Film converters buy packaging film in wide parent reels and sell it in narrow rolls. Small firms among them need a slitter-rewinder with two driven winding shafts that one operator can load, thread and unload. The film is polyolefin or polyester, 0.02 to 0.15 mm thick.

Reels arrive on the floor, and there is no crane over the machine. Their edges are often wound out of line, which has to be put right before the cut. The edge trims must leave the machine at every web width. If current or air fails, the reel must stop turning and must not drop. Electrical equipment follows IEC 60204-1.

The maker builds converting machines. It has machining, fabrication, sheet-metal, paint and assembly shops. Foundries, forges, platers, moulders, rubber and gear firms work for it, and dealers supply drives, fluid power and controls.

| Item | Target or limit |
|---|---|
| Output | 40 machines a year |
| Works cost | 45,000 euros at most |
| Parent reels, as supplied | 800 mm across, 700 to 1300 mm wide, 900 kg, core bore 76.2 mm |
| Web speed | 300 m/min, from the bare core on |
| Web tension | up to 200 N |
| Finished rolls | 450 mm across, 150 kg a shaft, core bore 76.2 mm |
| Cuts | five strips and two trims; each cut within 1 mm of any chosen place |
| Edge correction | 60 mm each way |
| Trim outlet | customer's 90 mm hose |
| Space, without reels | 3.5 m long, 1.9 m deep, 2.0 m high |
| Mass | 4.2 t at most |
| Supplies | 380 V, three phases, 50 Hz, 32 A; air at 6 bar |

The designer's answer:

**What the reels and the film ask for**

- A 900 kg reel puts 900 × 9.81 / 2 = 4.4 kN on each end of its core.
- 200 N at a radius of 0.4 m needs 80 N m of braking.
- At 300 m/min (5 m/s) the brakes turn 200 × 5 = 1000 W into heat for as long as the machine winds.
- If three of five strips go to one shaft, it pulls 120 N at a radius of 0.225 m, or 27 N m.
- A core 81 mm outside starts at 300 / (π × 0.081) = 1179 rpm.

**The main choices**

| Question | Taken | Alternative | Why it loses |
|---|---|---|---|
| Where the reel stands | On the machine, low in front of the winding shafts | Separate stand behind | With a 600 mm gangway its axis lies 2.2 m back; the limit is 1.9 m |
| What holds the reel | A chuck in each core end | Shaft through the core | A solid 74 mm shaft 1.6 m long weighs 54 kg, too much for one person |
| What lifts it | Oil | Air at 6 bar | Needs two bores of over 170 mm for the reel alone |
| How film is cut | Razors in a grooved roller | Circular shear knives | A pair of knives per cut; the cost limit decides |
| What grips the cores | Lug air shafts | Slip-ring shafts | Better for uneven film, but dearer; the cost limit decides |
| Side frames | Thick plate | Castings | Large patterns for 40 machines a year |

The winding shafts are 600 mm apart, one above the other. The lower one is 644 mm from the reel's axis. A full reel and a full 450 mm roll take 400 + 225 = 625 mm, so they clear by 19 mm.

**A frame that takes threads from both sides**

Two 60 mm side plates stand 1530 mm apart on a base. The ties bolt to their inner faces; the motors, the air cylinders and the driven rollers' bearings bolt to the outer ones. Threads from either face go at most 28 mm deep, less than half the plate. The left plate's bores of 104 mm let the 100 mm draw and knife rollers come out endwise.

**Picking a reel off the floor**

Two arms slide along a swinging box beam, each by 490 mm. A Tr30x6 screw drives each one. Its lead angle of 4° is below the friction angle of about 7°, so it holds without power. The gearbox's limiter slips at 16 N m, which gives 2π × 16 / 0.006 × 0.36 = 6 kN of grip.

Two oil cylinders 80/40 pull on levers of 232 mm. At 70 bar they give 2 × 3770 mm² × 7 MPa × 0.232 m = 12.2 kN m. The raised reel needs 8.83 kN × 0.742 m = 6.6 kN m, and the rest carries the frame. A pilot check valve holds the load, and a burst valve in each lifting port guards against a failed hose. Lowering has its own 25 bar relief, so that a landed reel cannot jack up the machine.

**Steering the reel instead of the web**

The unwind stands on a carriage with two profile rails, and an actuator shifts it 75 mm each way. This needs no steering frame in the web's path. The splice table stays 30 mm from either side plate at the ends of travel, to spare fingers.

**Brakes that run hot**

Each chuck has a 60 N m air disc brake. About 500 W goes into each disc, so the discs have radial vents and a fan. The brake valve is normally open and has its own reservoir: losing current or air puts the brakes on.

**Cutting anywhere across 1300 mm**

The knife roller has 261 grooves, 3.5 mm wide at a pitch of 5. A 0.3 mm razor can stand 1.6 mm off a groove's middle before it touches the wall, so the nearest groove brings a cut within 2.5 − 1.6 = 0.9 mm of its chosen place. That leaves 0.1 mm for clearance and setting, and the razor bar's end play of 0.1 mm can use it all, so the grooves must be made wider or set closer. Seven holders make six strips and two trims.

The trims go into two mouths in a telescopic tube, which a blower feeds. The mouths reach the edges of webs of about 1100 to 1300 mm.

**Winding and unloading**

Each shaft has a 4.4 kW servo rated at 27 N m, geared 30:32, which gives 28.8 N m. Lugs rise 2.6 mm from the 74 mm shaft; a 76.2 mm core needs 1.1. With 150 kg on it, the slotted shaft bends at about 18 MPa. The end chucks open only with their pockets 30° above level, so a shaft cannot be released at any other angle.

**Materials and processes**

| Pieces | Material | Process | What it asks of the shape |
|---|---|---|---|
| Base, side plates | S235 | Flame cut, stress relieved, milled and bored | Rounded pockets, plain outlines |
| Carriage, beam, arms | S235, S355 | Flame cut or sawn, welded, then milled | Shallow seats cut after welding |
| Idlers | 6061-T6 | Drawn tube, turned, hard anodised | Bore left as drawn between the seats |
| Draw and knife rollers | S355 | Journals welded in, ground between centres, chromed | Stock left for finishing |
| Chuck spindles | 42CrMo4 | Turned, milled | Bearing seats in steps |
| Unwind housings, brake discs | Cast iron | Sand cast, turned | Stock on turned faces |
| Nip and lay-on covers | NBR | Cured on, turned | Simple sleeves; the nip's is grooved to let air out |
| Trim tubes | Stainless 304 | Sawn or turned, milled | Round sections |
| Cabinets | DC01 | Laser cut, bent, powder coated | Flat blanks, few bends |

Bought parts include the motors, drives, gearboxes, cylinders, valves, power pack, rails, lead screws, bearings, belts, calipers, blower and controls.

**Order of assembly**

1. Weld and machine the base; fit the carriage rails and the left plate.
2. Enter the draw and knife rollers, the razor bar and the trim tube; close with the right plate, square it and dowel it.
3. Fit the winding chucks from outside, with their shafts. Hang the nip and lay-on groups on stubs pushed in from outside; add idlers and ties.
4. Set on the carriage, swing frame, arms and lift cylinders, then the power pack.
5. Fit motors, belts and air cylinders, then cabinets, pipes and wiring.

**Check against the brief**

The guard, the trolley, the longer trim travel and the changed knife grooves asked for here are not yet in the model that follows; all four hold up its release.

| Target | Verdict |
|---|---|
| 40 a year | The processes suit it: only two of the metal parts need casting patterns; the rest come from stock and plate. Shop hours per machine are to be worked out |
| 45,000 euros | Not costed; razors, lug shafts and plate frames serve it, but the sum, with guard and trolley, must be done before release |
| Parent reels | Met: chucks close to 640 mm and open to 1440; an 800 mm reel hangs 38 mm off the floor |
| 300 m/min | Met: 358 on an 81 mm core at 1500 rpm; the draw roller gives 393. Running at 400 takes the motors over their rated speed |
| 200 N | Braking torque met: 300 N at a full reel. Winding gives 128 N a shaft at 450 mm, against 120 N for three of five equal strips; belt and bearing losses and unequal strips are still to be reckoned in; brake heat to be tested |
| Finished rolls | Met: 450 mm clears a full reel; shafts are rated for 175 kg |
| One operator | Missed for heavy rolls: nothing on the machine carries 150 kg out of the pockets, so the user needs a lift truck. A lifting trolley that reaches over the reel and takes a loaded shaft from either height must come with the machine, within the works cost; its footing beside the reel is to be worked out |
| Cuts | Number met: six strips and two trims; 1 mm not shown, as the grooves take up 0.9 mm of it and the bar's play can take the rest; to be tested once the grooves are changed |
| Film | Cutting and winding to be tested in polyolefin and polyester, at 0.02 and 0.15 mm |
| Edge correction | Met: 75 mm each way |
| Trims at every width | Missed: only about 1100 to 1300 mm; the mouths must close up by another 1100 − 700 = 400 mm, with suction, cost and room for the longer tubes at the blower's duct to be worked out |
| Trim outlet | Met: 88.9 mm pipe, which stands at least 27 mm clear of the cabinet's grommet; suction to be tested |
| Space | Met without the guard: 3.13 m with the carriage at its right end, 1.72 m as the arms swing, 1.81 m with the upper lay-on raised |
| Mass | 3.5 to 3.8 t by estimate, without the guard; to be weighed |
| Supplies | Air met; current reckoned at 23.5 A, to be measured |
| Failure of current or air | To be tested |
| IEC 60204-1 | To be tested |

One weak spot stays open: all cores on a shaft turn together, so uneven film winds unevenly; buyers must be asked whether theirs needs slip-ring shafts. Another is graver: the roller bay is open for threading, which leaves the nip and razors within reach; it needs a risk assessment before sale. An interlocked guard must shut the bay while the machine runs and stay locked until the rolls stand still, as both brakes together need 900 × 0.4 × 5 / (2 × 120) = 7.5 s to stop a full reel; with it open, the rollers may only creep, and the nip only close, under a held button, with the razors swung back beneath a cover. What this asks of the drives, the air circuit, the room beside the knife roller, the depth and the cost has to be worked out. The temperature of the brake discs is also still to be tested.

design.py (build123d, millimetres) builds the pieces and their assembly, and ends with product, the parts list, where each made piece names the folder of its shop programs. Its other words: bodies: what moves as one, the first standing still; joins: how the copies of a body hold; joints: a tree, each at 0 in the pose drawn; stops: copies that meet at the end of a range; loops: pins that close a linkage; couples: gears, screws, belts and cables; followers: pushed along until they touch; springs: their two ends; order: each copy with the way it comes from, and how far; show: about six seconds of the product at work; yearly: how many are made in a year; spec: the ratings, loads, sizes and flows of such a product; drives: what moves each axis; tools: tool points with their payload; harnesses: wires and cables with their ends, holds and runs, cut to length; fills: oil, gas, sand, potting or vacuum in a vessel, not drawn; tolerances: datums, sizes and fits that matter, by piece. Part 1 of 10:

FILE: design.py
"""Dual-shaft centre winding slitter for film: web 1300 mm, 400 m/min, shaftless unwind under two lug air shafts."""

import math
from functools import cache

from build123d import *


# x runs along the rollers from the middle of the bay; a pair of numbers that places a roller is (y, z).
SIDES, HANDS = (-1, 1), ("left", "right")
RUN = 0.05  # play of a running fit, off the shaft
PRESS = 0.04  # interference of a press fit, on the shaft
HARD_PRESS = 0.09  # the same on plugs and bushes of 80: t6
SEAT = 0.015  # interference of a bearing's seat: k6 on a shaft, N7 in a bore
LEAD_IN = 0.8  # chamfer at the mouth of a seat
DRILL_POINT = 0.3  # of its diameter
WELD_GAP = 2  # where a flame-cut notch straddles a plate
SKIM = 1  # depth of the seats that are milled in weldments for rails and blocks
CLEAR = {3: 3.2, 4: 4.5, 5: 5.5, 6: 6.6, 8: 9, 10: 11, 12: 13.5, 16: 17.5, 20: 22}  # clearance holes
SINK = (18, 10)  # counterbore for an M10 cap screw
KEYS = {18: (6, 6, 3.5, 2.8), 30: (8, 7, 4, 3.3), 35: (10, 8, 5, 3.3), 40: (12, 8, 5, 3.3)}  # DIN 6885 by shaft: width, height, depth in shaft and hub


def polar(at, radius, angle):
    return at[0] + radius * math.cos(math.radians(angle)), at[1] + radius * math.sin(math.radians(angle))


def ring_of(count, circle, start=45, at=(0, 0)):
    return [polar(at, circle / 2, start + k * 360 / count) for k in range(count)]


def grid_of(wide, high, at=(0, 0)):
    return [(at[0] + a * wide / 2, at[1] + b * high / 2) for a in SIDES for b in SIDES]


def row_of(count, pitch, middle=0):
    return [middle + (k - (count - 1) / 2) * pitch for k in range(count)]


def about(size, middle=0):
    return middle - size / 2, middle + size / 2


# Frame
BAY = 765  # middle to the side plates' inner faces
PLATE_T = 60
OUT = BAY + PLATE_T
TOP = 1650
DECK = 50  # top of the base
COLUMN = 600  # depth of the plates' lower part
HEAD = 1130  # depth of their upper part
CHIN = 770  # underside of the upper part
RELIEF = (565, 300)  # the carriage's floor and rib pass behind the plates here
CROWN = 50  # radius of the plates' and cabinets' corners
PLATE_OUTLINE = [(0, DECK), (RELIEF[0], DECK), (*RELIEF, 20), (COLUMN, RELIEF[1]), (COLUMN, CHIN, CROWN), (HEAD, CHIN, CROWN), (HEAD, TOP, CROWN), (0, TOP, CROWN)]
PLATE_TAP = 28  # depth of the threads in their faces
PLATE_WINDOW = ((100, 210), (88, 228), 15)  # way for hoses and cables
PLATE_PORTS = (((235, 1475), 20), ((226, 1371), 32))  # cable ways in the left plate, and their diameters
PLATE_SCREWS, PLATE_FOOT = (62, 300, 455), PLATE_WINDOW[1][0]  # they go down through the foot
PLATE_POCKETS, PLATE_POCKET_T = [(y, (PLATE_FOOT, 210), 10) for y in ((31, 93), (265, 335), (400, 490))], 47  # for them and a sixth of a turn of their key, in the outer faces
PLATE_DOWELS, DOWEL = (155, 420), (12, 60, 6)  # pull dowels ISO 8735
PLATE_EYES = (200, 800)  # M24 for eye bolts
BASE_X = (-1105, 1135)
BASE_DEPTH = 960
BASE_EYES = grid_of(2000, 500, (0, 500))  # M20 for eye bolts
BASE_OUTLINE = [(BASE_X[0], 0), (BASE_X[1], 0, 35), (BASE_X[1], BASE_DEPTH, 10), (BASE_X[0], BASE_DEPTH, 10)]
BASE_POCKET_X, BASE_POCKET_Z = 881, DECK - 22
BASE_POCKETS = [(about(62, s * BASE_POCKET_X), about(70, y), 12) for s in SIDES for y in (0, BASE_DEPTH)]
LEVELLERS = grid_of(2 * BASE_POCKET_X, BASE_DEPTH - 32, (0, BASE_DEPTH / 2))  # in those pockets; they lift the base while its feet are packed
DECK_HOLES = [(390, 50), (525, 215)]
BASE_SCREWS = [(s * (BAY + PLATE_T / 2), y) for s in SIDES for y in PLATE_SCREWS]
BASE_DOWELS = [(s * (BAY + PLATE_T / 2), y) for s in SIDES for y in PLATE_DOWELS]
FOOT = (60, 60, 12)
FOOT_Y = (30, 620, 930)
BEAM_Y, BEAM = 385, (100, 50, 4)
BEAM_PORT, BEAM_PORT_D, BEAM_BUNDLE = (375, DECK + BEAM[1] / 2), 32, 21.6  # lines cross the bay inside the base beam
TIES = ((447, 1578), (74, 916))
TIE_D, TIE_WALL = 80, 8
TIE_FLANGE_D, TIE_FLANGE_T, TIE_CIRCLE, TIE_SPIGOT = 145, 20, 118, 5

# Rollers
SHAFT_D = 40
IDLER_D, IDLER_FACE = 89, 1360
TUBE_BORE, TUBE_SEAT = 78, 80  # roller tubes as drawn, and bored at their ends
PLUG_L, PLUG_BAND, PLUG_SEAT = 50, 20, 32  # an end plug's length, the band that is pressed in, and, clear of that, where its bearing stands
IDLER_PILOT, AXLE_PILOT = (20, 12, 16), (16, 17, 12)  # a shoulder screw ISO 7379 centres each shaft end: shoulder, its seat's depth, thread
FIXED_IDLERS = {"guide idler": (461, 642), "middle idler": (480, 980), "front idler": (213, 1007), "exit idler": (770, 1238)}
ROLLER_FACE = 1380  # nip, draw, knife and lay-on rollers
ARM_X, ARM_T, NIP_HUB, LAY_HUB = 715, 25, 40, 36  # nip and lay-on arms
JOURNAL_D, JOURNAL_X, JOURNAL_END, JOURNAL_STUB = 30, 760.5, 925, 795  # of the pivot shafts
PIVOT_KEY = 22  # length of their keys
STUB_SPIGOT, STUB_PLAY, STUB_END = (24, 45), 0.02, 850  # nip and lay-on shafts hang on stubs that go in through the bushes from outside
STUB_PIN, STUB_PIN_X = (8, 40), 750  # a cross pin holds and drives each stub
BUSH = (38, 30, 46, 4)  # pivot bush: outside, length, flange and its thickness
NIP_PIVOT, NIP_SHAFT_D = (342, 1358), 45
NIP_ARM, NIP_ANGLE, NIP_D = 112, 253.5, 105
NIP_SLIT, NIP_CLAMPS, NIP_KEY_TURN = (4, 70), row_of(2, 58), -90  # the arms are slit, and clamped by a screw on each side of the shaft
NIP_GROOVES, NIP_GROOVE = row_of(85, 16), (1.5, 1)
NIP = polar(NIP_PIVOT, NIP_ARM, NIP_ANGLE)
DRAW_D, JOURNAL_PLUG = 100, 40
DRAW = polar(NIP, (NIP_D + DRAW_D) / 2, -2)
KNIFE_CENTRES, KNIFE_ANGLE = 136, -2
KNIFE = polar(DRAW, KNIFE_CENTRES, KNIFE_ANGLE)
KNIFE_GROOVES, KNIFE_GROOVE = row_of(261, 5), (3.5, 3)  # a razor stands up to 1.6 off a groove's middle, so within 1 of any place across the web
DRIVE_D, DRIVE_END, TAIL_END, DRIVE_KEY = 35, 985, 875, 36  # journals and their keys

# Slitting
BLADE_BAR, BLADE_BAR_D, BLADE_FLAT = (660, 1240), 35, 15.5
BLADE_FLOAT, BLADE_COLLAR = 0.1, (45, 16)  # the bar's shoulder and a set collar hold it between two bushes in the right plate
BLADE_SHOULDER, BLADE_COLLAR_X = about(PLATE_T + 2 * BUSH[3] + BLADE_FLOAT, BAY + PLATE_T / 2)
BLADES = row_of(7, 185, 75)  # the outer ones stand over the trim mouths
HOLDER_T, CLAMP_T = 16, 3
STRAP, STRAP_SCREWS, STRAP_SEAT, STRAP_TAP = (62, 10), row_of(2, 48), 0.5 - BLADE_FLAT, 20  # a strap over the flat draws each open holder against the bar
HOLDER_OUTLINE = [(-31, STRAP_SEAT), (39, STRAP_SEAT, 6.5), (39, -52, 4), (58, -52, 8), (58, -6, 8), (22, 27, 20), (-31, 27, 20)]
RAZOR, RAZOR_AT = (22, 43, 0.3), (53, -29.5)
RAZOR_HOLES = [(RAZOR_AT[0], v) for v in row_of(2, 25, RAZOR_AT[1])]
TRIM, TRIM_D, TRIM_WALL, TRIM_X, TRIM_SEAT = (652, 1121), 88.9, 2, (-815, 1205), 90
TRIM_FACING, TRIM_SLOPE = 135, 20
TRIM_MOUTHS = ((-435, 8), (680, 21))  # place, and the notch's floor from the axis
TRIM_TONGUES = ((-10, 82, 76), (7, 70, 70))  # each baffle runs on inside: its edge from the axis, and its width at root and edge; the second throat is the wider, so that both draw
TRIM_COLLAR_D, TRIM_COLLAR_T = 105, 14
TRIM_COLLARS = (-383, 481)  # on the inner ends of the two mouth tubes
TRIM_SPANS = [sorted((x, collar - s * TRIM_COLLAR_T / 2)) for s, x, collar in zip(SIDES, TRIM_X, TRIM_COLLARS)]
TRIM_MIDDLE, TRIM_MIDDLE_X, TRIM_FUNNEL = (84.5, 80), (-425, 608), (83.5, 10)  # it slides in them; its bore is led in for the trim
TRIM_TRAVELS, TRIM_GROOVE = (105, 40), (6.5, 0.8)  # left mouth from the right one, and both together; the set screws' grooves end these travels
TRIM_SLEEVE, TRIM_SLEEVE_SEAT, TRIM_SLEEVE_SCREW = (100, 45), 25, 20  # pressed into each side plate: the left takes the duct, the right a set screw
TRIM_GUIDE_X = -548
RULE, RULE_Z, RULE_TICK = 25, 706, (1, 0.3)
RULE_TICKS = [(x, 7 if k % 5 else 12) for k, x in enumerate(row_of(141, 10))]  # place and length
SLIDER_X, SLIDER_L, SLIDER_FOOT, SLIDER_UNDER, SLIDER_PLAY, SLIDER_CHAMFER, SENSOR_SCREWS = -250, 54, 95, 28, 0.2, 1.5, row_of(2, 78)

# Rewinds
REWINDS = {"upper": (1020, 1465), "lower": (1020, 865)}
LAY_PIVOTS = {"upper": (640, 1575), "lower": (640, 975)}
LAY_ARM, LAY_ANGLE, LAY_D, LAY_CORE_D, LAY_CORE_BORE, LAY_AXLE_D, LAY_SEAT = 380, -4.5, 80, 60, 44, 25, 675
AIR_SHAFT_D, AIR_SHAFT_BORE, AIR_SHAFT_HALF = 74, 60, 700  # for cores of 76.2
AIR_SHAFT_SEAT = 62  # its journals slide in
JOURNAL_SCREW_X, JOURNAL_SCREW_R, JOURNAL_SCREW_ANGLES = 684, 35.8, row_of(3, 120)  # countersunk M8 screws, sunk under the tube's skin, hold them
COUNTERSUNK = 2.24  # head of ISO 10642, in diameters
JOURNAL_SINK, JOURNAL_TAP = COUNTERSUNK * 8 + AIR_SHAFT_D - 2 * JOURNAL_SCREW_R, 18
LUG, LUG_PITCH, LUG_ROWS, LUG_COUNTS = (95, 10), 175, 6, (8, 7)  # long and short bars take turns
LUG_ANGLES = [20 + k * 360 / LUG_ROWS for k in range(LUG_ROWS)]
LUG_PLAY = (1, 0.2)  # in their slots, along and across
LUG_TOP = tuple(size - play for size, play in zip(LUG, LUG_PLAY))
LUG_STRIP, LUG_LIFT, LUG_SPRING, LUG_POCKET = (14, 6.5), 2.6, (64, 8, 0.4), 1
LUG_BAR_L = [(count - 1) * LUG_PITCH + LUG[0] + 4 for count in LUG_COUNTS]
LUG_SPRINGS = [row_of(2, (count - 4) * LUG_PITCH) for count in LUG_COUNTS]
BLADDER_D, BLADDER_BORE, BLADDER_HALF = 40, 34, 668
LUG_SEAT = BLADDER_D / 2 + LUG_STRIP[1] - LUG_POCKET
VALVE_X, VALVE_DEPTH, AIR_WAY = 709, 24, 6
BLADDER_PLUG_L, BLADDER_BARBS, BLADDER_BARB, BLADDER_FERRULE = 20, (-13, -7), (3.15, 0.8), (18, 0.8)  # a ferrule is crimped over each end of the hose
NIPPLE, NIPPLE_POINT, NIPPLE_GROOVE, NIPPLE_RING = (16, 14), 2.7, (2, 1.2), (13, 1.5)  # the plug's way into the journal
SQUARE, POCKET_R, SQUARE_LEAD_IN, SQUARE_FLOAT = 32, 4.5, 3, 0.25
LOAD_ANGLE = 30  # the chucks open only with their pockets this far above level, where a full roll clears the lay-on
CHUCK_D, RING_X, RING_STROKE = 125, (726, 764), 14
CHUCK_SPIGOT, CHUCK_FLANGE, CHUCK_CIRCLE, CHUCK_TAIL_D = 130, (165, 12), 148, 85
CHUCK_HEAD_D, CHUCK_HEAD_X, POCKET_X, POCKET_FLARE = 90, (720, 777), 739, (30, 30)  # the flare begins so far out, at this angle
TONGUE_PLAY, TONGUE_ROOT_R, TONGUE_WAY = 0.1, 3.2, POCKET_X + RING_STROKE + 0.5
BALANCE_HOLE, BALANCE_X, BALANCE_ANGLES = (25, 19.5), 751, about(70, 180)  # they make up for the tongue's way
RING_GROOVE, RING_GROOVE_X = (4, 1.5), 751
CHUCK_X, CHUCK_BEARINGS, CHUCK_END = (779, 864), (780, 848), 869  # the housing, its bearings and the spindle's end
DOG_D, DOG_X, DOG_GROOVE, DIMPLE = 5.5, 743, (6, 3), (3, 2)
RING_PIN, RING_PIN_R, RING_PIN_SEAT, RING_PIN_X = (8, 30), 54, 20, CHUCK_X[0] - 0.5  # its tip runs just clear of the housing's face
RING_PIN_HOLE = 7.98  # an undersize dowel reamer's, so that the pin is always tight
CAM_NOTCH, CAM_FLOOR = (72, 14, 8), 39  # the notch in that face: mouth, bottom and radius; where it begins

# Belt drives
BELT_PITCH, BELT_W, BELT_T = 8, 30, 2.3
BELT_X = (895, 950)
PULLEY_W, PULLEY_HUB, PULLEY_GRUB = 42, 33, 27  # over the flanges; the hub's end and its set screw from the belt's middle
MOTOR_TEETH = 30
KNIFE_BELT, TENSIONER_THROW, TENSIONER_HUB = 600, 5, (50, 25)
TENSIONER_REACH = (KNIFE_BELT - MOTOR_TEETH * BELT_PITCH - KNIFE_CENTRES) / 2  # from both rollers
TENSIONER_ANGLE = math.degrees(math.acos(KNIFE_CENTRES / 2 / TENSIONER_REACH))
TENSIONER = polar(DRAW, TENSIONER_REACH, KNIFE_ANGLE + TENSIONER_ANGLE)
MOTOR_X, MOTOR_PLATE, MOTOR_POSTS = 955, (200, 260, 15), (140, 220)
DRIVES = {"draw": (DRAW, 36, 1760, 270), "upper rewind": (REWINDS["upper"], 32, 760, 180), "lower rewind": (REWINDS["lower"], 32, 760, 115)}  # shaft, teeth, belt, way to the motor


def pulley_radius(teeth):
    return (teeth * BELT_PITCH / math.pi - 1.37) / 2


def belt_centres(teeth, length):
    free = (length - (teeth + MOTOR_TEETH) * BELT_PITCH / 2) / 4
    return free + math.sqrt(free**2 - (pulley_radius(teeth) - pulley_radius(MOTOR_TEETH)) ** 2 / 2)


MOTORS = [(polar(at, belt_centres(teeth, length), way), way) for at, teeth, length, way in DRIVES.values()]
POSTS = [polar(polar(at, u, way), v, way + 90) for at, way in MOTORS for u, v in grid_of(*MOTOR_POSTS)]
TENSIONER_POST = polar(TENSIONER, TENSIONER_THROW, 0)

# Air cylinders and their levers
LEVER_X, LEVER_R, LEVER_HUB, LEVER_T = 910, 80, 28, 15
POST_D, POST_FLATS, POST_FLAT_Z, POST_RELIEF = 30, 27, (10, 30), (13, 4)
FORK_L, EYE_L, EYE_W, EYE_PIN, FORK_PIN = 64, 27, 32, 12, 16  # ISO 15552, bore 50
AIR_PINS = 284  # pin to pin, drawn in


def linkage(s, pivot, lever, sweep, spare):
    """A cylinder that lies along the chord of its lever's sweep, with some stroke to spare."""
    pin, way = polar(pivot, LEVER_R, lever), lever + sweep / 2 + math.copysign(90, sweep)
    return dict(s=s, pivot=pivot, lever=lever, sweep=sweep, spare=spare, pin=pin, way=way, post=polar(pin, -AIR_PINS - spare, way))


NIP_SWEEP, BLADE_SWEEP, LAY_SWEEP = -30, -35, 35.5  # the lay-ons' cylinders end their stroke at the top of the sweep
LINKS = {
    "left nip": linkage(-1, NIP_PIVOT, 195, NIP_SWEEP, 8),
    "right nip": linkage(1, NIP_PIVOT, 195, NIP_SWEEP, 8),
    "blade bar": linkage(1, BLADE_BAR, 87.5, BLADE_SWEEP, 0),
    "upper lay-on": linkage(1, LAY_PIVOTS["upper"], 270 - LAY_SWEEP / 2, LAY_SWEEP, 1),
    "lower lay-on": linkage(1, LAY_PIVOTS["lower"], 270 - LAY_SWEEP / 2, LAY_SWEEP, 1),
}

# Unwind carriage; x from its own middle
GUIDE_TRAVEL = 150
CARRIAGE_X = -GUIDE_TRAVEL / 2
RAIL, RAIL_PITCH, RAIL_SINK = (28, 26), 80, 12  # profile rail 30
BLOCK_H, BLOCK_HOLES = 42, (52, 72)  # flange block 30
BED, BED_Y, BED_RAIL, BED_BLOCKS = (2040, 50, 18), (625, 885), 2000, row_of(3, 850)
BED_SHOULDER = 4  # the rail lies against it
FLOOR_HALF, FLOOR_Y = 1050, (570, 930)
BLOCK_W, BLOCK_Z = 90, DECK + BED[2] + BLOCK_H
FLOOR_Z = (BLOCK_Z - SKIM, BLOCK_Z - SKIM + 20)
FLOOR_SEATS = [(y - BLOCK_W / 2 - k, y + BLOCK_W / 2 + 2) for k, y in enumerate(BED_Y)]  # the near blocks lie against the edge of their seat
WALL_HALF, WALL_Y, WALL_TOP, WING_TOP = 1240, (620, 650), 580, 407
RIB_Z, RIB = 275, (40, 20)
FINGER_GAP = 30  # left between the table and a side plate at either end of the guide's travel
TABLE_HALF, TABLE_Y, TABLE_T = BAY - GUIDE_TRAVEL / 2 - FINGER_GAP, (525, 700), 20
CARRIAGE_IDLER, CARRIAGE_IDLER_HALF, IDLER_BRACKET_T = (800, 603), 700, 20
BUFFER, BUFFER_PAD_T, BUFFER_L = (545, 511), 15, 18
STOP_X, STOP_BOLTS, STOP_T = BAY - BUFFER_PAD_T - BUFFER_L + CARRIAGE_X, [(-8, z) for z in row_of(2, 90)], 12
STOP_BAR = (30, 60, 88)
ACTUATOR, ACTUATOR_PINS = (495, 115), (-81, 351)  # x from the middle of the bay, as for its brackets
ACTUATOR_CAP = (365, 376)  # from its rear pin
PUSH_X, PUSH_W, PUSH_BOLTS = (380, 400), 65, [(x, 592) for x in row_of(3, 30, 425)]
CLEVIS_W, CLEVIS_GAP, CLEVIS_THROAT, CLEVIS_PIN, ANCHOR_T = 44, 16, 20, 12, 14
ANCHOR_SCREWS, CLEVIS_SCREWS = [(-40, y) for y in row_of(2, 24)], [(0, z) for z in row_of(2, 26)]

# Unwind swing frame; (u, v) from its pivot, u toward the chucks
PIVOT, TILT = (760, 240), 20
PEDESTAL_T = 30
CHEEK_X = (1175, 1205)
SWING_U, SWING_V, SWING_WALL, SWING_R = (40, 140), (-60, 190), 10, 15
TRUNNION_D, TRUNNION_FLANGE, TRUNNION_CIRCLE, TRUNNION_END = 70, (165, 18), 130, 1266
SWING_BUSH_D, BUSH_GROOVE = 80, (5, 1)
GREASE_WAY, GREASE_CIRCLE, GREASE_Z = 5, 58, 5
LIFT_X, LIFT_LEVER, LIFT_ANGLE, LIFT_REACH = 505, 232, 28, 187
LIFT_PIN = polar(PIVOT, LIFT_LEVER, LIFT_ANGLE + 90)
LIFT_TRUNNION = polar(LIFT_PIN, -LIFT_REACH, LIFT_ANGLE)
LIFT_WINDOW = (140, (345, 493))
LIFT_GAP, LIFT_CHEEK_T, LIFT_PIN_D = 52, 20, 30
LIFT_BORE, LIFT_ROD, LIFT_STROKE, LIFT_CAP, LIFT_TIES = 80, 40, 80, 105, 76
LIFT_REAR, LIFT_HEAD, LIFT_SHOULDER = (-160, -125), (32, 68), 115  # along the cylinder from its trunnions
BRACKET_BOLTS, BRACKET_T, BRACKET_X, LIFT_STUB_D = grid_of(25, 46, (113, 0)), 15, (62.5, 82.5), 28
BRACKET_FOOT = WALL_Y[0] - LIFT_TRUNNION[0] - BRACKET_T
ARM_TRAVEL, ARM_RAIL, ARM_RAIL_X = 490, 800, 660
SADDLE_X, SADDLE_V = 760, sum(SWING_V) / 2
ARM_RAIL_V, ARM_BLOCKS = row_of(2, 180, SADDLE_V), (805, 985)
ARM_RAIL_U, ARM_RAIL_SEATS = SWING_U[1] - SKIM, [(v - RAIL[0] / 2, v + RAIL[0] / 2 + 2) for v in ARM_RAIL_V]  # the rails lie on the lower edges
SADDLE_U = (ARM_RAIL_U + BLOCK_H - SKIM, ARM_RAIL_U + BLOCK_H - SKIM + 25)
SADDLE_SEATS = [(v - SADDLE_V - BLOCK_W / 2 - 10, v - SADDLE_V + BLOCK_W / 2 + 10 * k) for k, v in enumerate(ARM_RAIL_V)]
NUT_X, NUT_SEAT, NUT_CIRCLE, NUT_TAP, NUT_BOLTS = (1070, 1150), 45, 58, 20, row_of(2, 48)
NUT_STALK, NUT_TENON, NUT_TENON_L = 44, (40, 4), 6  # the bracket stands in a groove of the saddle
NUT_FOOT = SADDLE_U[0] + NUT_TENON[1]
NUT_WAYS = [(sorted((s * (NUT_X[0] - ARM_TRAVEL - 5), s * (NUT_X[1] + 5))), about(52, SADDLE_V), 8) for s in SIDES]  # through the beam
SCREW_D, SCREW_LEAD, SCREW_START = 30, 6, 590  # Tr30x6
GEAR_X, GEAR_HUB, GEAR_BORE, GEAR_CENTRES, GEAR_BACK, GEAR_HOLES = 1373, 78, 18, 40, 71.5, (60, 70)  # worm box 040
TAPER, TAPER_CUP, TAPER_RACE = (20, 42, 15), 12, (32.5, 39)  # bearing 32004: a pair, back to back, takes the screw's thrust on a journal within its core of 23
LOCK_NUT, LIMITER = (32, 10), (44, 12)  # the nut that sets that pair, and the ring nut of the gearbox's torque limiter
SLEEVE_X, SLEEVE_BORE = (TRUNNION_END + LOCK_NUT[1], GEAR_X - GEAR_HUB / 2 - LIMITER[1]), 18.5
GEAR_BRACKET_U, GEAR_BRACKET_W = (105, 120), 110
TRUNK_X, TRUNK_SCREWS = 1232, row_of(2, 40, 15)
UNWIND, UNWIND_HEAD_R, UNWIND_ARM_X = (765, -68), 145, (850, 890)
ARM_SLING_D, BRACKET_SLING_D = 120, 35
HUB_D, HUB_FLANGE, HUB_BOLTS, HUB_END, HUB_CIRCLE = 105, (140, 18), 104, 975, 87
HUB_BORES, HUB_WEB = (78, 60), 25  # behind its two bearings
CORE_D, CORE_FLANGE_D, CORE_FLANGE_X, CORE_CIRCLE = 75, 130, (810, 830), 104  # for cores of 76.2
CORE_NOSE, CORE_RIBS, CORE_RIB_D, CORE_RIB_R = 90, 6, 81, 10
CORE_TAPER = [(50, -CORE_NOSE), (CORE_D + 1, 26 - CORE_NOSE), (CORE_RIB_D, 0)]
CARRIER_T, CALIPER_ANGLE, CALIPER_BOLTS = 12, 55, [(113, v) for v in row_of(2, 36)]
CARRIER_TAIL = (-185, -15)  # holds the brake's air hose
DISC_D, DISC_HUB_D, DISC_X, DISC_HUB_X, DISC_GRUB_X, DISC_KEY = 200, 58, (1002, 1032), (981, 1011), 995, 25
DISC_EYE, DISC_VENTS, DISC_VENT_D = 110, 24, 11  # air goes in at the eye and out through radial holes
GUARD_D, GUARD_POST, GUARD_POSTS = 210, (10, 75), [polar((0, 0), 112, CALIPER_ANGLE + 90 * k) for k in (1, 2, 3)]  # a plate covers the disc and carries its fan
GUARD_X = HUB_END + CARRIER_T + GUARD_POST[1]
BAND_T, BAND_W, BAND_OPEN = 1.5, GUARD_POST[1] - 1, 31  # a band shuts in the disc's rim, but for so many degrees that the caliper fills
BAND_SLOTS, BAND_SLOT, BAND_PITCH = 64, (50, 4), 5  # its vents, too narrow for a fingertip, and the degrees between them
BRAKE_FAN, BRAKE_FAN_BORE, BRAKE_FAN_SCREWS = (120, 38), 116, grid_of(105, 105)
PULSE_CIRCLE, PULSE_HOLES, PULSE_HOLE_D = 144, 4, 10  # a sensor counts these holes in the disc
PAD_AT, PAD_GAP, PAD_PISTON, BRAKE_PORT = (80, 0), 0.5, 45, (90, 0, 86)

# Oil power pack
PACK = (90, 140)  # the motor's axis
PACK_FEET = grid_of(100, 140, (-508, 0))  # IEC 90S feet
PACK_COWL_X, PACK_BLOCK_X, PACK_BLOCK_TOP = (-662, -578), (-415, -360), 60
TANK_X, TANK_D, TANK_RISE, BREATHER_X = (-320, -69), 182, 22, -272
GAUGE, GAUGE_PORT = (-445, -86), (-393, 36)
PUMP_CIRCLE, PUMP_SPIGOT, PUMP_SHAFT = 115, 95, (24, 50)  # IEC 90 B14 flange and shaft
TANK_NECK_D, TANK_SCREW_X = 122, -348
TANK_SPIGOT, TANK_RING, TANK_RING_X, TANK_GROOVE = 100, (95, 2.5), -340.5, (3, 2)  # an O-ring seals the neck
VALVE_AT, VALVE_SCREWS = (sum(PACK_BLOCK_X) / 2, 20), [(s * x, y) for s in SIDES for x, y in ((15.5, -20.25), (16.25, 20.25))]  # NG6, ISO 4401-03
VALVE_PIN, PORT_RING, PORT_RECESS = (16.25, 12.75), (9, 1.5), (12, 1.2)  # its locating hole; the O-ring at each port, and its recess
VALVE_WAYS, OIL_WAY = {"P": (10.4, 1.25), "T": (-10.4, 1.25), "A": (0, -7.55), "B": (0, 9.95)}, 6  # NG6
OIL_PORT, OIL_PITCH, OIL_PORT_L = 16.66, 1.337, 14  # G3/8
FERRULE = (85, 0, 22)  # the mouth of a hose end
BANJO, BANJO_BOLT_L = (27, 24), 35  # a banjo's eye with its two seals, and its hollow bolt
BANJO_MOUTH = (FERRULE[0], 0, BANJO[1] / 2)
BURST_VALVE_L = 22  # in the port that holds the roll up; it shuts if a hose fails
PORT_BLOCK_W, PORT_BLOCK_Y, PORT_BLOCK_T = 50, (-45, 112), 40
GALLERIES, GALLERY_D, GALLERY_PLUG = {"A": (62, 15, 11), "B": (95, 25, 29)}, 9.5, 8  # y and z of its ports, and its own z
CARTRIDGE_Z, CARTRIDGE_PITCH = 15, 1.588  # a relief valve lets the lowering line A off into T
CAVITY = ((19.05, 14), (17.5, 21), (12.7, 28))  # cavity 08: diameter and depth of its thread 3/4-16, its chamber and its nose
SPILL, SPILL_D, SPILL_PLUG = (-8, PORT_BLOCK_Y[0] + 17, 30), 4.2, 5  # where the two plugged ways from that chamber to T meet
PUMP_X, GEAR_PUMP, GEAR_PUMP_SCREWS = PACK_BLOCK_X[1] + 24, (86, 68, 80), [(-22, -28), (22, 28)]
DELIVERY, RETURN = (0, 33), (39, 18)  # the manifold's ways at the pump's face
COUPLING_D, COUPLING_X, TANG = 36, (-400, -339), (5, 12, 9)

# Cabinets
SHEET, COVER_SHEET = 2, 3
RIGHT_X, RIGHT_DEPTH, RIGHT_HEAD = 1135, 490, 740
HOUSING_DEPTH, HOUSING_RETURN = 560, 30
LEFT_X, SEAM_X, SEAM_Z = -1535, (-1181, -1178), (760, 766)
LUG_SIZE, LUG_T = 40, 4
RIGHT_LUGS = [(22, 300), (22, 800), (22, 1500), (468, 240), (468, 720), (718, 830), (718, 1480)]
HOUSING_LUGS = [(22, 120), (22, 700), (538, 120), (538, 700)]
COVER_LUGS = [(23, 810), (23, 1500), (560, 1627), (1000, 1627), (870, 793)]
FRAME_TUBE, FRAME_POST_Z, FRAME_ARM_Z = (80, 50, 4), (820, 1600), (1010, 1325)  # a frame of box tube carries the switch cabinet's hinges
FRAME_FOOT, FRAME_SCREWS = (140, 20), row_of(2, 112)  # each of its arms is bolted to the side plate
FRAME_Y = HEAD - COVER_SHEET - FRAME_TUBE[1] / 2
FRAME_BOLTS = [(FRAME_Y, z + v) for z in FRAME_ARM_Z for v in FRAME_SCREWS]
RIGHT_DOOR = dict(edge=20, width=425, z=(90, 1612), hinges=(180, 1516), lock=864, inset=40, lap=0, rim=15)
SWITCH_DOOR = dict(edge=1100, width=1070, z=(776, 1625), hinges=(900, 1500), lock=1200, inset=52, lap=30, rim=13)  # it laps over its opening
DOOR_SEAL, DOOR_SEAL_INSET, HINGE_PAD = (15, 13.3), 12, (20, 40)  # the seal's width, and its height with the door shut (18 when free)
DOOR_GAP, DOOR_RETURN, LOCK_DROP = 3.5, 15, 14
LOCK_SCREWS, CAM_L, CAM_RAMP = row_of(2, 72, -LOCK_DROP), 32, 6
DOOR_HINGE, HINGE_BACK = (16, 30, 8), 2  # barrel, the length of a half, and pin
DOOR_SWINGS = (193, 208)  # until the hinges' halves meet
SWING_HINGE, SWING_HINGES = (25, 60, 14), (880, 1210, 1540)
GROMMET_D = 110
LATCH_X, KEEPER_X, LATCH_Z = -1213, -1164, (808, 1560)
LATCH_Y, LATCH_SPRING = (-12, -0.6), (16, 8.2, 0.4, 0.9)  # a disc spring behind each latch keeps it where it is put
LATCH_NOTCH, LATCH_NOTCH_W, LATCH_NOTCH_T = [(KEEPER_X - LATCH_X, -0.5), (KEEPER_X - LATCH_X - 2, -16)], 11, 7  # drops over the keeper
HANDLE, HANDLE_HOLES = (-1378, 984), row_of(2, 200)
DATA_PLATE, DATA_PLATE_AT, DATA_PLATE_HOLES = (188, 100, 1), (-993, 1496), (176, 88)
FAN, FAN_AT, FAN_HOLES = (215, 22), (-1365, 258), (175, 175)
HATCH, HATCH_AT = (480, 620), (280, 405)
HATCH_SCREWS = [(y, z) for y in row_of(2, 450, HATCH_AT[0]) for z in row_of(3, 295, HATCH_AT[1])]
DUCT_AT, DUCT_BEND, DUCT_D = (-1050, 155), 120, TRIM_SLEEVE[0] + 6
PANEL_X = (LEFT_X + SEAM_X[0] - 32) / 2
SCREEN_Z, SCREEN_CUT, SCREEN_SCREWS = 1440, (260, 202), (280, 160)
BUTTONS = [(x, z) for z in (1260, 1190) for x in row_of(4, 45, PANEL_X)]
HALT = 2  # the one among them that breaks its circuit
STOP_BUTTON, ISOLATOR = (PANEL_X + 80, 1080), (PANEL_X - 70, 1080)
RIGHT_STOP = (1000, 1000)  # a second stop button, on the right cabinet's back
FILTER, FILTER_CUT, FILTER_AT = (204, 24), 177, (330, 960)  # air inlet in the switch cabinet's door

# Circuit. A port is a device's tag and its edge; a third word names a strip there that has a terminal for each wire.
LIMITS = [f"{hand} {end} limit" for hand in HANDS for end in ("inner", "outer")]
STARTERS = {"pump": 2.6, "blower": 2.5, "left arm": 1.1, "right arm": 1.1}  # amps
FIELD = {  # cables from the terminals into the machine: cores, nets, amps, and the port that serves them
    "air valves": ("8x0.25 screened", "+24VV 0V Y1 Y2 Y3 Y4 Y5 BRAKE", 0.6, "A2 top valves"),
    "dump valve": ("3x0.25 flex", "DUMP 0V AIR", 0.1, "A1 top coils"),
    **{name: ("3x0.25 flex", f"+24V2 0V LIMIT{k}", 0.1, "A2 top sensors") for k, name in enumerate(LIMITS, 1)},
    "roll pulses": ("3x0.25 flex", "+24V2 0V PULSE", 0.1, "A2 top sensors"),
    "lift up": ("2x0.75", "Y6 0V", 1.25, "A2 top valves"),
    "lift down": ("2x0.75", "Y7 0V", 1.25, "A2 top valves"),
    "right door": ("4x0.25", "+24V3 0V GUARD1A GUARD1B", 0.1, "A1 bottom guards"),
    "drive cover": ("4x0.25", "+24V3 0V GUARD3A GUARD3B", 0.1, "A1 bottom guards"),
    "right stop": ("4x0.5", "TESTA STOP2A TESTB STOP2B", 0.1, "A1 bottom buttons"),
    "guide sensor": ("3x0.25 flex", "+24VS 0V EDGE", 0.1, "J3"),
    "guide actuator": ("2x1.5", "M1 M2", 4.2, "J2"),
    "guide feedback": ("4x0.25", "+24V2 0V PLACE END", 0.1, "A2 bottom unwind"),
    **{f"{hand} brake fan": ("2x0.25 flex", f"COOL{k} 0V", 0.3, "A2 bottom unwind") for k, hand in enumerate(HANDS, 1)},
    **{name: ("4x1 flex", f"U{k} V{k} W{k} PE", amps, f"Q{k} bottom") for k, (name, amps) in enumerate(STARTERS.items(), 1)},
}
TERMINALS = {name: f"X{k}" for k, name in enumerate(FIELD, 1)}


def chained(ports, *wires):
    return [(a, b, *wires) for a, b in zip(ports, ports[1:])]


POWER_WIRES = [  # from, to, nets, mm2, amps
    ("main switch", "F1 top", "1L1 1L2 1L3", 10, 23.5),
    ("F1 bottom", "K1 bottom", "2L1 2L2 2L3", 10, 23.5),
    ("F1 bottom", "F6 bottom", "2L1 2L2", 10, 1),
    ("K1 top", "K2 top", "3L1 3L2 3L3", 10, 22.5),
    ("K2 bottom", "F2 top", "4L1 4L2 4L3", 10, 22.5),
    *[(f"F{k} top", f"F{k + 1} top", "4L1 4L2 4L3", 10, amps) for k, amps in ((2, 17.5), (3, 12.5), (4, 7.5))],
    *[(f"F{k + 1} bottom", f"T{k} top", f"T{k}L1 T{k}L2 T{k}L3", 2.5, 9) for k in (1, 2, 3)],
    *chained(["F5 bottom", "Q1 top", "Q2 top", "Q3 top", "Q4 top"], "5L1 5L2 5L3", 1.5, 7.5),
    *[(f"Q{k} bottom", f"{TERMINALS[name]} top", f"U{k} V{k} W{k}", 1.5, amps) for k, (name, amps) in enumerate(STARTERS.items(), 1)],
    ("F6 top", "G1 top", "6L1 6L2", 1.5, 1),
    *[("XE top earths", port, "PE", mm2, 0) for mm2, ports in (
        (1.5, [*[f"{TERMINALS[name]} top" for name in STARTERS], "G1 top"]), (2.5, ["T1 top", "T2 top", "T3 top"]), (10, ["plate earth", "main switch"])) for port in ports],
]
CONTROL_WIRES = [
    ("G1 bottom", "F7 top", "+24V 0V", 2.5, 11.3),
    *[(a, b, net, 1.5, 4.4) for a, b, net in (("F7 bottom branches", "K1 top", "+24VF"), ("K1 top", "K2 top", "+24VK"), ("K2 top", "J1", "+24V1"), ("F7 bottom branches", "J1", "0V"))],
    *[("F7 bottom branches", port, f"+24V{k} 0V", mm2, amps) for k, (port, mm2, amps) in enumerate((
        ("A2 top panel", 0.75, 1.3), ("A1 top logic", 0.75, 3), ("screen", 0.75, 0.5), ("fan", 0.75, 0.9), ("T1 top", 0.75, 1.2)), 2)],
    ("A1 top coils", "A2 top valves", "+24VV", 0.75, 1.9),
    ("A1 top logic", "T1 top", "STOA STOB", 0.5, 0.1),
    *chained(["T1 top", "T2 top", "T3 top"], "+24V6 0V STOA STOB", 0.5, 0.8),
    *[("A1 top coils", f"K{k} top", f"COIL{k} 0V TESTA MIRROR{k}", 0.5, 0.3) for k in (1, 2)],
    ("A1 bottom buttons", "stop", "TESTA STOP1A TESTB STOP1B", 0.5, 0.1),
    ("A1 bottom guards", "switch cabinet door", "+24V3 0V GUARD2A GUARD2B", 0.5, 0.1),
    ("A1 bottom buttons", "S1", "TESTB RESET", 0.5, 0.1),
    ("A1 top logic", "A2 top panel", "SAFE 0V", 0.5, 0.1),
    *chained(["A2 top panel", *[f"S{k + 1}" for k in range(1, len(BUTTONS))]], "+24V2", 0.5, 0.1),
    *[("A2 top panel", f"S{k}", net, 0.5, 0.1) for k, net in enumerate(("RUN", "HALT", "JOG", "RAISE", "LOWER", "CLAMP", "RELEASE"), 2)],
    *[("A2 bottom starters", f"Q{k} bottom", f"AHEAD{k} BACK{k} 0V TRIP{k}", 0.5, 0.1) for k in (1, 2, 3, 4)],
    ("A2 bottom guide", "J4", "LEFT RIGHT 0V", 0.5, 0.1),  # both together: the sensor guides
    *[(port, f"{TERMINALS[name]} top", nets, 1.5 if amps > 4 else 0.5, amps) for name, (_, nets, amps, port) in FIELD.items() if name not in STARTERS],
]

# Control plate; (u, v, w) run from the panel's end to the front, up, and toward the door
CONTROL_PLATE, CONTROL_AT = (970, 770, 3), (-1205, 1060, 815)
CONTROL_SCREWS, CONTROL_BOSS = [(u, v) for u in (100, 956) for v in (20, 745)], (25, SEAM_X[0] - SHEET - CONTROL_AT[0] - CONTROL_PLATE[2])
WIREWAYS = {  # slotted ducts: start, angle, length, width
    "Field": ((30, 0), 90, 495, 60), "Terminal": ((210, 60), 90, 660, 40), "Top": ((190, 740), 0, 750, 40),
    "Middle": ((230, 520), 0, 710, 40), "Side": ((700, 310), 90, 190, 40), "Low": ((680, 290), 0, 260, 40),
}
WIREWAY_H, WIREWAY_WALL, WIREWAY_GAP, WIREWAY_SLOT = 60, 2, 2, (8, 20)
POWER_LANE, CONTROL_LANE = (30, 18), (50, 42)  # w of the ports, and of the wires in the ducts
RAISED_PORTS = {"Motor starter": 64}
HAT = (35, 27, 7.5, 1)  # top-hat rail EN 60715: width, base, height, thickness
HAT_RAILS = {"Power": ((232, 630), 0, 725), "Control": ((722, 395), 0, 230), "Terminal": ((125, 505), -90, 478)}  # start, angle, length
END_CLAMP, ROW_START, TERMINAL_W = 9.5, 10, 5.2
RAIL_GEAR = {  # width, height, depth and shoulder over the rail, poles
    "Main breaker": (53.4, 85, 68, 44, 3), "Supply breaker": (35.6, 85, 68, 44, 2), "Drive breaker": (53.4, 85, 68, 44, 3), "Motor breaker": (53.4, 85, 68, 44, 3),
    "Safety contactor": (45, 85, 100, 70, 3), "Motor starter": (22.5, 99, 107, 70, 3), "Power supply": (65, 110, 120, 100, 3), "Fuse module": (54, 90, 70, 55, 0),
    "Safety controller": (90, 99, 107, 70, 0), "PLC": (200, 100, 75, 58, 0), "Earth bar": (88, 48, 42, 32, 10), "Cooling spacer": (9, 85, 44, 30, 0),
    **{f"Terminal block {n}": (n * TERMINAL_W, 48, 42, 32, n) for n in (2, 3, 4, 8)},
}
RAIL_ROWS = {
    "Power": {"F6": "Supply breaker", "F1": "Main breaker", "K1": "Safety contactor", "K2": "Safety contactor", "F2": "Drive breaker", "F3": "Drive breaker", "F4": "Drive breaker",
              "F5": "Motor breaker", **{f"Q{k}": "Motor starter" for k in (1, 2, 3, 4)}, "W1": "Cooling spacer", "G1": "Power supply", "F7": "Fuse module", "A1": "Safety controller"},
    "Control": {"A2": "PLC"},
    "Terminal": {**{tag: f"Terminal block {len(FIELD[name][1].split())}" for name, tag in TERMINALS.items()}, "XE": "Earth bar"},
}
AMPLIFIER, AMPLIFIER_SINK, AMPLIFIER_TAB = (90, 260, 230), 45, (15, 4)  # a servo drive's case, the heat sink beside it, and its feet
AMPLIFIER_AT, AMPLIFIER_SCREWS = [(u, 305) for u in row_of(3, 145, 480)], grid_of(118, 276, (-AMPLIFIER_SINK / 2, 0))
BOARD, BOARD_R, BOARD_AT, BOARD_HOLES, BOARD_STANDOFF = (110, 80, 1.6), 3, (820, 180), grid_of(102, 72), 20  # the web guide's amplifier
BOARD_TERMINALS = {"J1": -40, "J2": -12, "J3": 16, "J4": 37}  # along its top edge
PLATE_EARTH, FRAME_EARTH, FLOOR_EARTH, DOOR_EARTH = (210, 18), (540, 800), (-1480, 960), (1030, 980)
EARTH_STUD, STUD_COLLAR = (6, 14), (12, 2)
SERVO_LANE, TIE_POST = (45, 110), (10, 120)  # v and w of the servo cables under the drives
TIE_POSTS = [(u - 100, SERVO_LANE[0] - (TIE_POST[0] + bundle) / 2) for (u, _), bundle in zip(AMPLIFIER_AT, (26, 22, 18))]

# Air circuit, on the right side plate
SERVICE_AT, SERVICE_SCREWS, SERVICE_AXIS, SERVICE_IN, SERVICE_OUT = (195, 330), [(30, v) for v in row_of(2, 80)], 41, 92, (-50, 44)
DUMP_OUT, DUMP_SOCKET = 92, (15, 58, 45)  # the dump valve stands on the service unit's outlet
RESERVOIR = (44, 150)  # holds the air that stops the roll
ISLAND, ISLAND_AT, ISLAND_SCREWS = (170, 100, 45), (220, 640), [(-75, 30), (75, 0)]
ISLAND_STATIONS, ISLAND_PORTS, ISLAND_FEED, FITTING = row_of(6, 21), (13, 33), (-75, 30, 23), (14, 14)
AIR_INLET, AIR_OUTLET, BULKHEAD_IN = (OUT + SERVICE_AXIS, SERVICE_AT[1]), (860, 800), 26  # (x, z) on the right cabinet's back
THROTTLE = (27, 0, 18)  # the mouth of a throttle elbow
HOSE_DETOURS = {"blade bar front": [(950, 260, 1350)]}  # outside the nip's lever
REMOTE_PORTS = [(x, ISLAND[1] / 2 + 8 + FITTING[1], 60) for x in ISLAND_STATIONS[:4]]  # on the plates under the valves, for the lines to and from the regulators
REMOTE_LINES = {"nip pressure": 6, "regulator feed": 8, "upper lay-on pressure": 6, "lower lay-on pressure": 6}  # their tubes
REGULATORS, REGULATORS_AT, REGULATOR_STATIONS = (160, 110, 50), (1040, 1400), row_of(3, 52)  # nip, upper and lower lay-on; on the right cabinet's back, facing the operator
REGULATOR_KNOBS, REGULATOR_GAUGES = ([(x, v) for x in REGULATOR_STATIONS] for v in (28, -28))
REGULATOR_NECK, REGULATOR_GAUGE_D = 28, 40
REGULATOR_PORTS = [(x, 30, -SHEET - REGULATORS[2] - FITTING[1]) for x in (REGULATOR_STATIONS[0], REGULATOR_STATIONS[0] / 2, *REGULATOR_STATIONS[1:])]
REGULATOR_TIE = (530, 1130)  # on the right cabinet's wall
AIR_TUBES = {6: 4, 8: 5.5, 10: 7}  # bores

# Sensors and cable ways
PROXIMITY, PROXIMITY_HOLE, PROXIMITY_GAP, PROXIMITY_NUT = (12, 35), 12.5, 3, (17, 4)  # sensor M12
SENSOR_BRACKET, SENSOR_BRACKET_EYE = (100, 30, 4), 15
DOOR_SENSORS = ((-16.5, -70), (-42, -70))  # from the lock's edge of each door, and from the lock
LIMIT_X, LIMIT_V = (NUT_X[0] + 15 - ARM_TRAVEL, NUT_X[1] - 15), -38
COVER_SENSOR = (COVER_SHEET + 8 + SENSOR_BRACKET[0] - SENSOR_BRACKET_EYE, 860)
TRAY_Y, TRAY_Z, TRAY_T, TRAY_R, TRAY_L = (668, 788), (686, 699, 712), 1.5, 7.5, 1640  # the guide sensor's lead rolls in it
TRAY_ARM, TRAY_ARM_T = (40, 135), 3
FINGER, FINGER_X, FINGER_SCREWS, SLIDER_TOP = (16, (-14, 82), 2), 15, (-6, 8), 19
GLAND_SIZES = {"Field": (40, 31.7), "Servo": (40, 25.5), "Supply": (25, 16.6), "Carriage": (32, 20.7), "Sensor": (12, 4.3)}  # thread, and the bundle that it grips
CABINET_GLANDS = {"Field": (-1235, 1030), "Servo": (-1310, 1000), "Supply": (ISOLATOR[0], 1055)}
COVER_GLANDS = {"Field": (-1030, 1020), "Servo": (-1097, 950), "Sensor": (-870, 763)}
CARRIAGE_GLAND, DRAW_GROMMET, DRAW_GROMMET_D = (-960, 680), (-1097, 519), (40, 32)
BRAKE_LINES, ACTUATOR_LINES = 11, 11.5  # heights of these bundles over what they are tied to
RISER_Y, BEAM_TIES, BEAM_LANE, BRAKE_LANE = (250, 400), (180, 505, 685, 1045), (112, SWING_V[0] - 14), (120, SWING_V[1] + BRAKE_LINES)
FLOOR_LANES, OIL_TIES = (215, 545), [(-570, 300, 15), *[(x, 453, 22) for x in row_of(3, -340, 160)]]  # behind the power pack and the actuator
ACTUATOR_TIES = row_of(3, -180, -240)
TIE_SEAT, TIE_SADDLE_SEAT, TIE_SCREW = 6, 9, 15  # heights of a glued and a screwed tie mount, and where that screw is
PLATE_TIES = {  # side plate, (y, z), the way of the bundle, and its diameter
    "rear": (-1, (640, 865), 0, 31), "front": (-1, (345, 865), 0, 30), "cover": (-1, (170, 865), 0, 5),
    "nip": (-1, (RISER_Y[0], 760), 90, 30), "blower": (-1, (RISER_Y[0], 470), 90, 28), "foot": (-1, (RISER_Y[0], 290), 90, 26),
    "low": (1, (RISER_Y[1], 300), 90, 22), "riser": (1, (RISER_Y[1], 680), 90, 11), "shelf": (1, (510, 800), 0, 14),
    "island": (1, (200, 800), 90, 22), "middle": (1, (140, 1020), 90, 20), "top": (1, (140, 1280), 90, 20),
}

# Servo motor, 180 flange
SERVO_SQ = 180  # flange square
SERVO_BOLTS = 200  # bolt circle, four holes at 45 degrees
SERVO_HOLE = 13.5  # clear hole
SERVO_N = 114.3  # spigot diameter h7
SERVO_T = 3.2  # spigot height
SERVO_LA = 18  # flange thickness
SERVO_D = 35  # shaft diameter h6
SERVO_E = 79  # shaft length from the flange's face
SERVO_F = 10  # key width
SERVO_TAP = 12  # centre thread
SERVO_LB = 210  # length behind the flange's face
SERVO_ENC = 90  # encoder cover, width

# Air cylinder ISO 15552, 50 x 50
AIR_BORE = 50  # piston diameter
AIR_STROKE = 50  # stroke
AIR_E = 65  # end caps' width and height
AIR_BODY = 156  # length from front to rear mounting face, L8 + stroke
AIR_CAP = 33  # length of each end cap
AIR_TG = 46.5  # spacing of the four screws, both ends
AIR_RT = 8  # thread of those screws
AIR_BG = 16  # depth of their holes
AIR_B = 40  # centring collar diameter d11, both ends
AIR_L2 = 26.8  # front collar height
AIR_VA = 4  # rear collar height
AIR_ROD = 20  # rod diameter
AIR_WH = 37  # front face to the rod's shoulder, drawn in
AIR_KK = 16  # rod thread
AIR_PITCH = 1.5  # its pitch
AIR_AM = 32  # its length
AIR_SW = 17  # rod's spanner flats
AIR_PORT = 13.16  # outside diameter of the port's thread
AIR_PORTS = (AIR_CAP / 2 - AIR_BODY, -AIR_CAP / 2)  # rear and front

# Trim blower
BLOWER_WHEEL = 400  # wheel diameter
BLOWER_H = 250  # axis above the feet
BLOWER_R = 235  # scroll radius
BLOWER_B = 90  # scroll width along y
BLOWER_INLET = 125  # inlet bore
BLOWER_IP_D = 155  # inlet's bolt circle, three threads M5
BLOWER_OW = 88  # outlet, clear along x
BLOWER_RIM = 25  # outlet flange's width
BLOWER_OZ = 490  # outlet flange's face above the feet
BLOWER_HOLE = 7  # flange holes
BLOWER_FA = 124  # foot holes apart along x
BLOWER_FB = 118  # foot holes apart along y
BLOWER_K = 10  # foot holes
BLOWER_AC = 156  # motor diameter
BLOWER_LM = 235  # motor length

BLOWER_RING_D, BLOWER_RING_SCREWS = BLOWER_IP_D + 24, ring_of(3, BLOWER_IP_D, 0)
GUARD_SLOT, GUARD_PITCH = 6, 9  # in the guard on its inlet
HOUSING_FLOOR_T, BLOWER_PAD = 4, (170, 270, 12)
BLOWER_AT = (DUCT_AT[0] - BLOWER_R + BLOWER_OW / 2 + 3, DUCT_AT[1] - BLOWER_B / 2 - 10, DECK + HOUSING_FLOOR_T + BLOWER_PAD[2])
BLOWER_STAND = (BLOWER_AT[0], BLOWER_AT[1] + BLOWER_B + 30 + 0.45 * BLOWER_LM, BLOWER_AT[2])
BLOWER_FEET = grid_of(BLOWER_FA, BLOWER_FB)
BLOWER_OUTLET, OUTLET_Z = (BLOWER_OW + 6 + BLOWER_RIM, BLOWER_B + BLOWER_RIM), BLOWER_AT[2] + BLOWER_OZ
DUCT_Z = OUTLET_Z + 14


# Flanged bearing unit UCF207
UNIT_A = 117  # side of the flange
UNIT_W = 90  # hub diameter at the flange
UNIT_E = 92  # bolt spacing
UNIT_HOLE = 14  # bolt hole
UNIT_G = 16  # flange thickness
UNIT_HUB = 34  # height of the housing
UNIT_I = 19  # height of the bearing's middle
UNIT_BORE = 35  # shaft diameter
UNIT_SEAT = 72  # ball seat of the insert
UNIT_B = 42.9  # inner ring's length
UNIT_SHORT = 17.5  # inner ring from the middle to its short end
UNIT_BO = 20  # insert's outer ring width
UNIT_RIM = 46.1  # inner ring's outside
UNIT_GRUB = 8  # two grub screws, 120 degrees apart
UNIT_KEY = 4  # hexagon key for them
UNIT_END = 7  # grub screws from the long end
JOURNAL_NECK = (44, OUT + UNIT_I - UNIT_SHORT - 0.3 - ROLLER_FACE / 2)  # a driven roller's journal up to its unit: diameter and length

# Ball plunger M6
DETENT_D = 6  # thread, M
DETENT_L = 14  # body length, without the nose
DETENT_NOSE = 3.5  # ball diameter
DETENT_S = 1  # stroke; the nose stands out as far
DETENT_SLOT = 1  # screwdriver slot's width; 0 with a hexagon socket
DETENT_HEX = 0  # hexagon socket across flats; 0 with a slot
DETENT_DEEP = 1.2  # depth of the slot or socket

# Features. They work on the part that is being built; across "x" a place is (y, z), across "y" (x, z), across "z" (x, y).
CUT = Mode.SUBTRACT


def face_plane(axis, span):
    return {"x": Plane.YZ.offset(min(span)), "y": Plane.XZ.offset(-max(span)), "z": Plane.XY.offset(min(span))}[axis]


def rounded(corners):
    """A sketch of a polygon; a third number rounds that corner."""
    ends = []
    for k, corner in enumerate(corners):
        here = Vector(*corner[:2])
        back, on = ((Vector(*corners[j % len(corners)][:2]) - here).normalized() for j in (k - 1, k + 1))
        radius, half = (corner[2] if len(corner) > 2 else 0), math.radians(back.get_angle(on)) / 2
        middle = here + (back + on).normalized() * (radius / math.sin(half) - radius) if radius else None
        ends.append((here + back * (radius / math.tan(half)), middle, here + on * (radius / math.tan(half))))
    return outlined(ends)


def wrapped(circles):
    """A sketch of a band drawn anticlockwise round circles (u, v, radius); radius 0 is a corner."""
    pairs = zip(circles, [*circles[1:], circles[0]])
    leave = [math.degrees(math.atan2(b[1] - a[1], b[0] - a[0]) - math.acos((a[2] - b[2]) / math.dist(a[:2], b[:2]))) for a, b in pairs]
    ends = []
    for k, circle in enumerate(circles):
        first, middle, last = (Vector(*polar(circle, circle[2], leave[k - 1] + (leave[k] - leave[k - 1]) % 360 * f)) for f in (0, 0.5, 1))
        ends.append((first, middle if circle[2] else None, last))
    return outlined(ends)


def outlined(ends):
    with BuildSketch() as flat:
        with BuildLine():
            for k, (first, middle, last) in enumerate(ends):
                if (first - ends[k - 1][2]).length > 1e-6:
                    Line(ends[k - 1][2], first)
                if middle is not None:
                    ThreePointArc(first, middle, last)
        make_face()
    return flat.sketch


def oblong(u, v, radius=0):
    return rounded([(u[0], v[0], radius), (u[1], v[0], radius), (u[1], v[1], radius), (u[0], v[1], radius)])


def bevelled(u, v, c):
    return rounded([(u[0] + c, v[0]), (u[1] - c, v[0]), (u[1], v[0] + c), (u[1], v[1] - c), (u[1] - c, v[1]), (u[0] + c, v[1]), (u[0], v[1] - c), (u[0], v[0] + c)])


def prism(axis, sketch, span, mode=Mode.ADD):
    plane = face_plane(axis, span)
    extrude(plane * sketch, amount=abs(span[1] - span[0]), dir=plane.z_dir, mode=mode)


def block(x, y, z, mode=Mode.ADD):
    with Locations((sum(x) / 2, sum(y) / 2, sum(z) / 2)):
        Box(abs(x[1] - x[0]), abs(y[1] - y[0]), abs(z[1] - z[0]), mode=mode)


def rods(axis, places, d, span, mode=Mode.ADD):
    with Locations(*[face_plane(axis, span).location * Pos(*place) for place in places]):
        Cylinder(d / 2, abs(span[1] - span[0]), align=(Align.CENTER, Align.CENTER, Align.MIN), mode=mode)


def holes(axis, places, d, span):
    rods(axis, places, d, span, CUT)


def rod(d, span, axis="z"):
    rods(axis, [(0, 0)], d, span)


def bore(d, span, axis="z"):
    rods(axis, [(0, 0)], d, span, CUT)


def led_bore(d, mouth, end):
    """A bore along z with a lead-in at its mouth."""
    turned([(0, mouth), (d + 2 * LEAD_IN, mouth), (d, mouth + math.copysign(LEAD_IN, end - mouth)), (d, end), (0, end)], CUT)
